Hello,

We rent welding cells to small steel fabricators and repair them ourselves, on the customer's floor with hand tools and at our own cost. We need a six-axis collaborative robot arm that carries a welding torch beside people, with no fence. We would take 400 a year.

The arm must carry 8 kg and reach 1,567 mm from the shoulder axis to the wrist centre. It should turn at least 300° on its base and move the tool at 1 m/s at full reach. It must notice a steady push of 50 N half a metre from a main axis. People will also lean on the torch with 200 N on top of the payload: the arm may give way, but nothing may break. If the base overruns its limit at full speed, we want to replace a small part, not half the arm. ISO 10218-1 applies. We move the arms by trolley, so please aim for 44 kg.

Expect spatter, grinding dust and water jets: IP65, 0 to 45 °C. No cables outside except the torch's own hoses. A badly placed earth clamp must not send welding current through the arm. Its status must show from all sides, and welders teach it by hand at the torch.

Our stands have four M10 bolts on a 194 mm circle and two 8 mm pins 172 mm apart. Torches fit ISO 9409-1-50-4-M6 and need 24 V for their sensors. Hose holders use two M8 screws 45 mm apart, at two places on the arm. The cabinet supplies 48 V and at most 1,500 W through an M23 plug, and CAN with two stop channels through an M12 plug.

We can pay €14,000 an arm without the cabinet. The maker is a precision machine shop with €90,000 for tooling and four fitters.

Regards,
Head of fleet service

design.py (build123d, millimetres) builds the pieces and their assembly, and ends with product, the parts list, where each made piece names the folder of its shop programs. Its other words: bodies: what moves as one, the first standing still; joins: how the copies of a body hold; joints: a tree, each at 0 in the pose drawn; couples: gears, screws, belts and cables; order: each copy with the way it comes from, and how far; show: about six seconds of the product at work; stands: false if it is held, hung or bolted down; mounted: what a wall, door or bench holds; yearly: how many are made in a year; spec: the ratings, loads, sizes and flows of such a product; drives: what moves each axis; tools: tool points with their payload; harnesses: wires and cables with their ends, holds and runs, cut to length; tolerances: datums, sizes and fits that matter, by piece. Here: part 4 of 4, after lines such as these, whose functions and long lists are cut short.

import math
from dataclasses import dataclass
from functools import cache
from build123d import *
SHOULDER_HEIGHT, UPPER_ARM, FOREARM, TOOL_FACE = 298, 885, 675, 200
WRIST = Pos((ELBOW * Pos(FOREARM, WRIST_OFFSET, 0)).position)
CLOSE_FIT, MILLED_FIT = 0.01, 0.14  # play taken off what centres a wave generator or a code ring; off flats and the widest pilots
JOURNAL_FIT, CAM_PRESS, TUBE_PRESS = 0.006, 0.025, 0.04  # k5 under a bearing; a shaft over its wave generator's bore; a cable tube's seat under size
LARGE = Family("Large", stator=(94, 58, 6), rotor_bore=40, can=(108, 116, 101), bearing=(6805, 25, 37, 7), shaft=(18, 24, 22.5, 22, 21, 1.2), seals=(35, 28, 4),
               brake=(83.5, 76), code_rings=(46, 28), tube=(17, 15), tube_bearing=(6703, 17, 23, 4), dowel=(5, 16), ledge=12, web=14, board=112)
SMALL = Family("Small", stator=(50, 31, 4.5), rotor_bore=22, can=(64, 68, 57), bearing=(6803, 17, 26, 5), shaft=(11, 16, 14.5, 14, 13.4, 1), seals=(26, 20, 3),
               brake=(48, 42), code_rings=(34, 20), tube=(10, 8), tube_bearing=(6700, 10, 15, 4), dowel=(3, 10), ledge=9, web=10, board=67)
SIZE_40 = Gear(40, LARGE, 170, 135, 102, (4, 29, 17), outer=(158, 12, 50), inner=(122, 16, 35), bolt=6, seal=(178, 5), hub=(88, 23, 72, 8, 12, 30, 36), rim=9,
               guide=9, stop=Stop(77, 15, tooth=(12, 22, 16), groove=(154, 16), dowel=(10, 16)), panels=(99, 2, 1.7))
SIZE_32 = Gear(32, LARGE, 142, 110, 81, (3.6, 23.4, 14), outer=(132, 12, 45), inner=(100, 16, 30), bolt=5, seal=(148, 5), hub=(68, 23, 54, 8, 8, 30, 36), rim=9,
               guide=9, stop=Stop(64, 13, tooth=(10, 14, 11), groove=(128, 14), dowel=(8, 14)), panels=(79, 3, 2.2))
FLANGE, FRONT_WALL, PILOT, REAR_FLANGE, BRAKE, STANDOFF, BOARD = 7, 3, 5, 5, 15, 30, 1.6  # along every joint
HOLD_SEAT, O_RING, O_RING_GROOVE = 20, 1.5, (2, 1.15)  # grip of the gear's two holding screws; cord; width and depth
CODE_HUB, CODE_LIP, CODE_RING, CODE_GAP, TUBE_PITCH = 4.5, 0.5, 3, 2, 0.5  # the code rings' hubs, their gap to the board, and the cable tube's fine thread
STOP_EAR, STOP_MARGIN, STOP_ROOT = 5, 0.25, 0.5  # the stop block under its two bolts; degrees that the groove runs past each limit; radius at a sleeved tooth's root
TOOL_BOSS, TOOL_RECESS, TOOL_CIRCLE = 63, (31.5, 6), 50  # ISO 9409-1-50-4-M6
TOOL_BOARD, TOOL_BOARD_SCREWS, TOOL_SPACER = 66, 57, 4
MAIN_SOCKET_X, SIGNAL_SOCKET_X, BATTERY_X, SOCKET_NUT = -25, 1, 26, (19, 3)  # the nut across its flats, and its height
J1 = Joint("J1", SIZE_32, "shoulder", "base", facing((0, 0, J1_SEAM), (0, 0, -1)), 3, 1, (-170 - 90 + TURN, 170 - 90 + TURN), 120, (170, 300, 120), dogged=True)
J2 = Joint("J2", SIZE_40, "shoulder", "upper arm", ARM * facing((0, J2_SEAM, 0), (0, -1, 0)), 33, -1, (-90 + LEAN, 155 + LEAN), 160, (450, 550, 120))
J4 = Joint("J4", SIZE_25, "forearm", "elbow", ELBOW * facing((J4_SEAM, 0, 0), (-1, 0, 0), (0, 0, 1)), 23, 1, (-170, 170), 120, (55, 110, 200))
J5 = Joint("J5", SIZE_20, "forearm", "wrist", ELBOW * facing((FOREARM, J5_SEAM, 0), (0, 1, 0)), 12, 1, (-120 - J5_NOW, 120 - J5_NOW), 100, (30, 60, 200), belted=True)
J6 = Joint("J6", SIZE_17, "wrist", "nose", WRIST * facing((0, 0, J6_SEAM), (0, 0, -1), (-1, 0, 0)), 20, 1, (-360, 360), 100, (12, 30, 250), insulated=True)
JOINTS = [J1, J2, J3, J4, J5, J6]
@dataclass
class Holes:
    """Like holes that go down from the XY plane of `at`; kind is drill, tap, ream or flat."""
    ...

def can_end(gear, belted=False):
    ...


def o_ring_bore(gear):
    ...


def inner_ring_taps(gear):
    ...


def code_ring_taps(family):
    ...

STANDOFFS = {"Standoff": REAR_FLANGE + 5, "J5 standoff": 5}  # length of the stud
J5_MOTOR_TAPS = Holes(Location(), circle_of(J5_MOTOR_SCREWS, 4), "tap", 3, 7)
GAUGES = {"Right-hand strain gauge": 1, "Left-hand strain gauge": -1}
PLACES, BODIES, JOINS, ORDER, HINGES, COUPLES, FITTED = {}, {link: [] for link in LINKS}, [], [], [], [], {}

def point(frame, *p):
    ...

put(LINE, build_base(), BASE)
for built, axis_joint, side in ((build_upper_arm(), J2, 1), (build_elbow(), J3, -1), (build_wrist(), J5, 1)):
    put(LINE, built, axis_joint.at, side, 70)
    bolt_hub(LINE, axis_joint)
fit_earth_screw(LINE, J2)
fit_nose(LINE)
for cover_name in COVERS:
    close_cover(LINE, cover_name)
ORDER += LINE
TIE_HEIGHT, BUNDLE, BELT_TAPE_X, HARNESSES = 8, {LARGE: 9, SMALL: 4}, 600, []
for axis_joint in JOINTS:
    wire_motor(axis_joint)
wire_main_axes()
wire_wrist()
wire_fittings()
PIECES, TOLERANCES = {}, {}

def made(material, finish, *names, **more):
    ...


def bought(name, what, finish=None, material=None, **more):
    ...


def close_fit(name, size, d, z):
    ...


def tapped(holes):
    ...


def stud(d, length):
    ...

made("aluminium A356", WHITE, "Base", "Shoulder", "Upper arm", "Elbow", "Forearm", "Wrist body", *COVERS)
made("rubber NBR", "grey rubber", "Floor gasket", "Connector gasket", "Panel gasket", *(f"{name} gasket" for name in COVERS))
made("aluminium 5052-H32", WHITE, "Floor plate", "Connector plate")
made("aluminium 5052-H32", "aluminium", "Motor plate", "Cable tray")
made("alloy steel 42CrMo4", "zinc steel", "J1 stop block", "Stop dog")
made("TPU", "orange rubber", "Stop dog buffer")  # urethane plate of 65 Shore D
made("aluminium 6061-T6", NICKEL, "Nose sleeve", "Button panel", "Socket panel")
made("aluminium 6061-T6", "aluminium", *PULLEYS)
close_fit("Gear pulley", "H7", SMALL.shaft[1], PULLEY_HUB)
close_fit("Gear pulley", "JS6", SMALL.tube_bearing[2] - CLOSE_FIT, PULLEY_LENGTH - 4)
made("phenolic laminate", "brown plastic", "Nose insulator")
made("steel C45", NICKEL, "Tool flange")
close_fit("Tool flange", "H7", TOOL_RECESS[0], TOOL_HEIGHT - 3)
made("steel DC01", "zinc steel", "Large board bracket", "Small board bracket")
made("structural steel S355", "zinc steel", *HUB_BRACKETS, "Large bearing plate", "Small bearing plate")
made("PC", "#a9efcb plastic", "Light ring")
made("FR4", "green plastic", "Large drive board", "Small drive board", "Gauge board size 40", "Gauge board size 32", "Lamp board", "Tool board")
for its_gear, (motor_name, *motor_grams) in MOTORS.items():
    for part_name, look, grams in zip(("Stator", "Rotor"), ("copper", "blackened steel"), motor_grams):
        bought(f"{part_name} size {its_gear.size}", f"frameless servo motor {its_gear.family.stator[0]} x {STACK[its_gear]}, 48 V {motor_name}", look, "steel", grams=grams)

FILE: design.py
for axis_joint, gear_grams in ((J2, (620, 430, 740, 1850, 1350)), (J1, (320, 250, 430, 1050, 760)), (J4, (140, 120, 190, 530, 420)), (J5, (70, 70, 100, 320, 260)), (J6, (45, 55, 65, 250, 195))):
    its_gear, its_family, of_size = axis_joint.gear, axis_joint.gear.family, f"size {axis_joint.gear.size}"
    its_housing, its_shaft, its_tube = ("J5 bearing housing", "J5 input shaft", "J5 cable tube") if axis_joint.belted else (f"{part} {of_size}" for part in ("Motor housing", "Rotor shaft", "Cable tube"))
    its_flange = f"{'Torque sensor' if its_gear.panels else 'Output flange'} {of_size}"
    made("aluminium 6061-T6", "aluminium", its_housing)
    close_fit(its_housing, "H6", its_family.bearing[2], its_gear.cam_seat - 2)
    close_fit(its_housing, "js6", its_gear.race_d - CLOSE_FIT, FLANGE + 0.5)
    close_fit(its_housing, "H6", *((its_family.bearing[2], FRONT_WALL) if axis_joint.belted else (its_family.stator[0], can_end(its_gear) + 1)))
    made("alloy steel 42CrMo4", "steel", its_shaft)
    made("stainless steel 304", "stainless steel", its_tube)
    made("aluminium 7075-T6", "aluminium", its_flange)
    close_fit(its_flange, "H7", its_family.tube[0] - TUBE_PRESS, its_gear.hub[1])
    for part_name, grams in zip(("Wave generator", "Flexspline", "Circular spline", "Crossed roller outer ring", "Crossed roller inner ring"), gear_grams):
        bought(f"{part_name} {of_size}", f"strain wave reducer SHG-{its_gear.size}-{axis_joint.ratio}-2SH, {of_size}, with crossed roller bearing", "steel", "steel", grams=grams)
    PIECES[f"Crossed roller inner ring {of_size}"]["threads"] = tapped(inner_ring_taps(its_gear))
    if its_gear.stop:
        made("alloy steel 42CrMo4", "zinc steel", f"Stop block {of_size}")
        its_across, its_along, its_height = its_gear.stop.tooth
        its_bore = math.floor(its_across + 2 * (its_along - its_across) / math.pi)
        bought(f"Stop buffer {of_size}", f"urethane sleeve {its_bore} x {its_bore + its_gear.stop.width - its_across} x {its_height - STOP_ROOT}, 95 Shore A", "orange rubber", "TPU")
    bought(f"O-ring {o_ring_bore(its_gear)}", f"ORING {o_ring_bore(its_gear)}x{O_RING}")
    bought(f"Seam seal {of_size}", "lip seal {}x{}x{}".format(its_gear.d, *its_gear.seal), "black rubber", "rubber NBR")
# Each brake holds at least 1.5 times its joint's worst load, and stops the arm within the tilting moments that the gears' bearings allow
for brake_name, torque, brake_grams in (("Large brake", 4, (470, 40)), ("Medium brake", 2.5, (470, 40)), ("Small brake", 0.62, (125, 10))):
    for part_name, grams in zip((brake_name, f"{brake_name} disc"), brake_grams):
        bought(part_name, f"spring-applied brake 24 V, {torque} N m", "blackened steel", "steel", grams=grams)
for its_family in (LARGE, SMALL):
    its = its_family.name
    made("aluminium 6061-T6", "aluminium", f"{its} rear flange")
    close_fit(f"{its} rear flange", "js6", its_family.stator[0] - CLOSE_FIT, 1)
    close_fit(f"{its} rear flange", "H6", its_family.bearing[2], 1)
    for part_name in ("outer", "inner"):
        bought(f"{its} ball bearing {part_name} ring", f"BEARING {its_family.bearing[0]}")
        bought(f"{its} tube bearing {part_name} ring", "thin ball bearing {}-ZZ, {} x {} x {}".format(*its_family.tube_bearing), "steel", "steel")
    rotor_ring = f"absolute encoder ring, reflective optical, {its_family.code_rings[0]} mm, on its hub"
    output_ring = f"absolute encoder magnet ring, N35SH magnetised across its diameter, {its_family.code_rings[1]} mm, on its hub"
    bought(f"{its} rotor encoder ring", rotor_ring, "dark grey metal", "aluminium", threads=sum(map(tapped, code_ring_taps(its_family)), []))
    bought(f"{its} output encoder ring", output_ring + ", with holes for a pin key and a locking patch in its thread", "dark grey metal", "aluminium",
           threads=[{"male": False, "d": its_family.tube[0], "pitch": TUBE_PITCH, "from": [0, 0, CODE_RING], "to": [0, 0, CODE_LIP]}])
    bought(f"{its} wave spring", f"bearing preload wave spring for a {its_family.bearing[2]} bore", "steel", "spring steel", grams=1)
    bought(f"{its} shaft seal", "lip seal {}x{}x{}".format(its_family.track, *its_family.seals[::2]), "black rubber", "rubber NBR")
    bought(f"{its} tube seal", "lip seal {}x{}x{}".format(its_family.shaft[3], *its_family.seals[1:]), "black rubber", "rubber NBR")
    bought(f"{its} circlip", f"circlip DIN 471 {its_family.shaft[3]}x{its_family.shaft[5]}", "blackened steel", "spring steel", flexible=True)
for piece_name in PLACES:
    if piece_name.endswith("thread lock"):
        bought(piece_name, {"Button": "ISO7380 ", "Set": "ISO4026 "}.get(piece_name.split()[0], "ISO4762 ") + piece_name.split(",")[0].split()[-1])
    elif piece_name.startswith("Dowel"):
        bought(piece_name, piece_name.replace("Dowel", "ISO2338"))
for its_gear in (SIZE_40, SIZE_32):
    bought("Dowel {}x{}".format(*its_gear.stop.dowel), "hardened dowel pin DIN 6325, {} x {}, 60 HRC".format(*its_gear.stop.dowel), "steel", "bearing steel 100Cr6")
for piece_name in ("Screw M4x12", "Button screw M4x10", "Button screw M8x12"):  # the screws that show are bright
    PIECES[f"{piece_name}, thread lock"]["finish"] = "zinc steel"
bought("Bracket tape", "self-adhesive rubber harness tape, 9 wide", "black rubber", "rubber EPDM", grams=0.1)
bought("Washer M3", "ISO7089 M3")
bought("Spacer", f"spacer sleeve 3.2 x 6 x {TOOL_SPACER}", "brass", "brass")
for piece_name, stud_length in STANDOFFS.items():
    bought(piece_name, f"hexagon standoff M3 x {STANDOFF}, male ({stud_length} long) and female", "brass", "brass", threads=stud(3, stud_length) + tapped(Holes(Pos(0, 0, STANDOFF), [(0, 0)], "tap", 3, 9)))
for piece_name, its_hand in GAUGES.items():
    bought(piece_name, f"foil shear strain gauge 1000 ohm, grid at {45 * its_hand:+d} degrees, with leads", "orange plastic", "polyimide", grams=0.1)
bought("Insulating bush", "insulating collar bush for M4, glass epoxy G10", "beige plastic", "FR4", grams=0.3)
bought("Ceramic dowel", "ground zirconia dowel pin 3 x 14", "white ceramic", "ceramic", grams=0.6)
bought("Pulley encoder ring", f"absolute encoder ring, reflective optical, {SMALL.code_rings[0]} mm", "dark grey metal", "aluminium")
SERVO = "flat servo motor 48 V 100 W, 0.32 N m, with absolute encoder"
bought("J5 servo motor", SERVO, "black paint", "aluminium", grams=330, threads=tapped(J5_MOTOR_TAPS))
bought("J5 servo rotor", SERVO, "steel", "steel", grams=90)
bought("Toothed belt", "toothed belt HTD 450-3M-6, 3 mm pitch", "black rubber", "rubber CR")
bought("Main socket", "M23 power flange socket, 5 pins and a leading earth, 28 A a pin, IP67", "nickel", "brass", grams=60)
bought("Signal socket", "screened M12 panel socket, A-coded, 4 pins, 250 V 4 A, with its seal", "nickel", "brass", grams=18, threads=stud(16, 9))
bought("Socket nut", "lock nut M16 x 1.5 of the M12 panel socket", "nickel", "brass", threads=tapped(Holes(Pos(0, 0, SOCKET_NUT[1]), [(0, 0)], "tap", 16, SOCKET_NUT[1])))
bought("Encoder battery", "sealed panel holder with a 3.6 V primary lithium encoder cell, its fuse and its blocking diode", "black plastic", "PA6", grams=25)
bought("Teach button", "sealed push button 12 mm, 24 V 0.1 A", "dark grey metal", "stainless steel", grams=6, threads=stud(12, 10))
bought("Tool socket", "M12 panel socket, 8 pins, 2 A", "nickel", "brass", grams=18, threads=stud(16, 9))
bought("Socket cap", "push-on dust cap for an M12 socket", "black rubber", "rubber NBR")

product = {
    "name": "Six-axis collaborative welding robot arm, 8 kg payload",
    "yearly": 400,
    "pieces": PIECES,
    "bodies": BODIES,
    "joins": JOINS,
    "joints": sorted(HINGES, key=lambda hinge: (len(hinge["name"]), hinge["name"])),
    "couples": COUPLES,
    "drives": [{"joint": j.name, "by": [FITTED[j, "stator"], FITTED[j, "rotor"]], "rated": j.rating[0], "peak": j.rating[1], "speed": j.rating[2], "brake": True} for j in JOINTS],
    "tools": [{"on": "Tool flange-1", "at": point(WRIST, 0, 0, -TOOL_FACE), "payload_kg": 8}],
    "harnesses": HARNESSES,
    "order": ORDER,
    "show": [{"move": {"J1": -35, "J2": 50, "J3": -5, "J4": 0, "J5": -45, "J6": 0}, "seconds": 1.2},
             {"move": {"J1": -30, "J2": 62, "J3": -12, "J4": 35, "J5": -70, "J6": -90}, "seconds": 0.8},
             {"move": {"J1": 30, "J2": 62, "J3": -12, "J4": -35, "J5": -70, "J6": 90}, "seconds": 2.2, "steady": True},
             {"move": {"J1": 20, "J2": 25, "J3": -20, "J4": 0, "J5": -125, "J6": 280}, "seconds": 1.1},
             {"move": {"J1": 0, "J2": 0, "J3": 0, "J4": 0, "J5": 0, "J6": 0}, "seconds": 1.3}],
    "stands": False,
    "mounted": ["Base-1"],  # by four M10 bolts and two pins, which belong to the stand
    "tolerances": TOLERANCES,
    "spec": {"grams": 44000, "volts": 48, "watts": 1500,
             "ip": 65, "celsius": [0, 45],
             "mates": [["Tool flange-1", f"PCD {TOOL_CIRCLE}"]],
             "loads": [{"on": "Tool flange-1", "newtons": 280, "way": [0, 0, -1], "at": point(WRIST, 0, 0, -TOOL_FACE)}]},  # the payload and a hand that leans on the torch
}
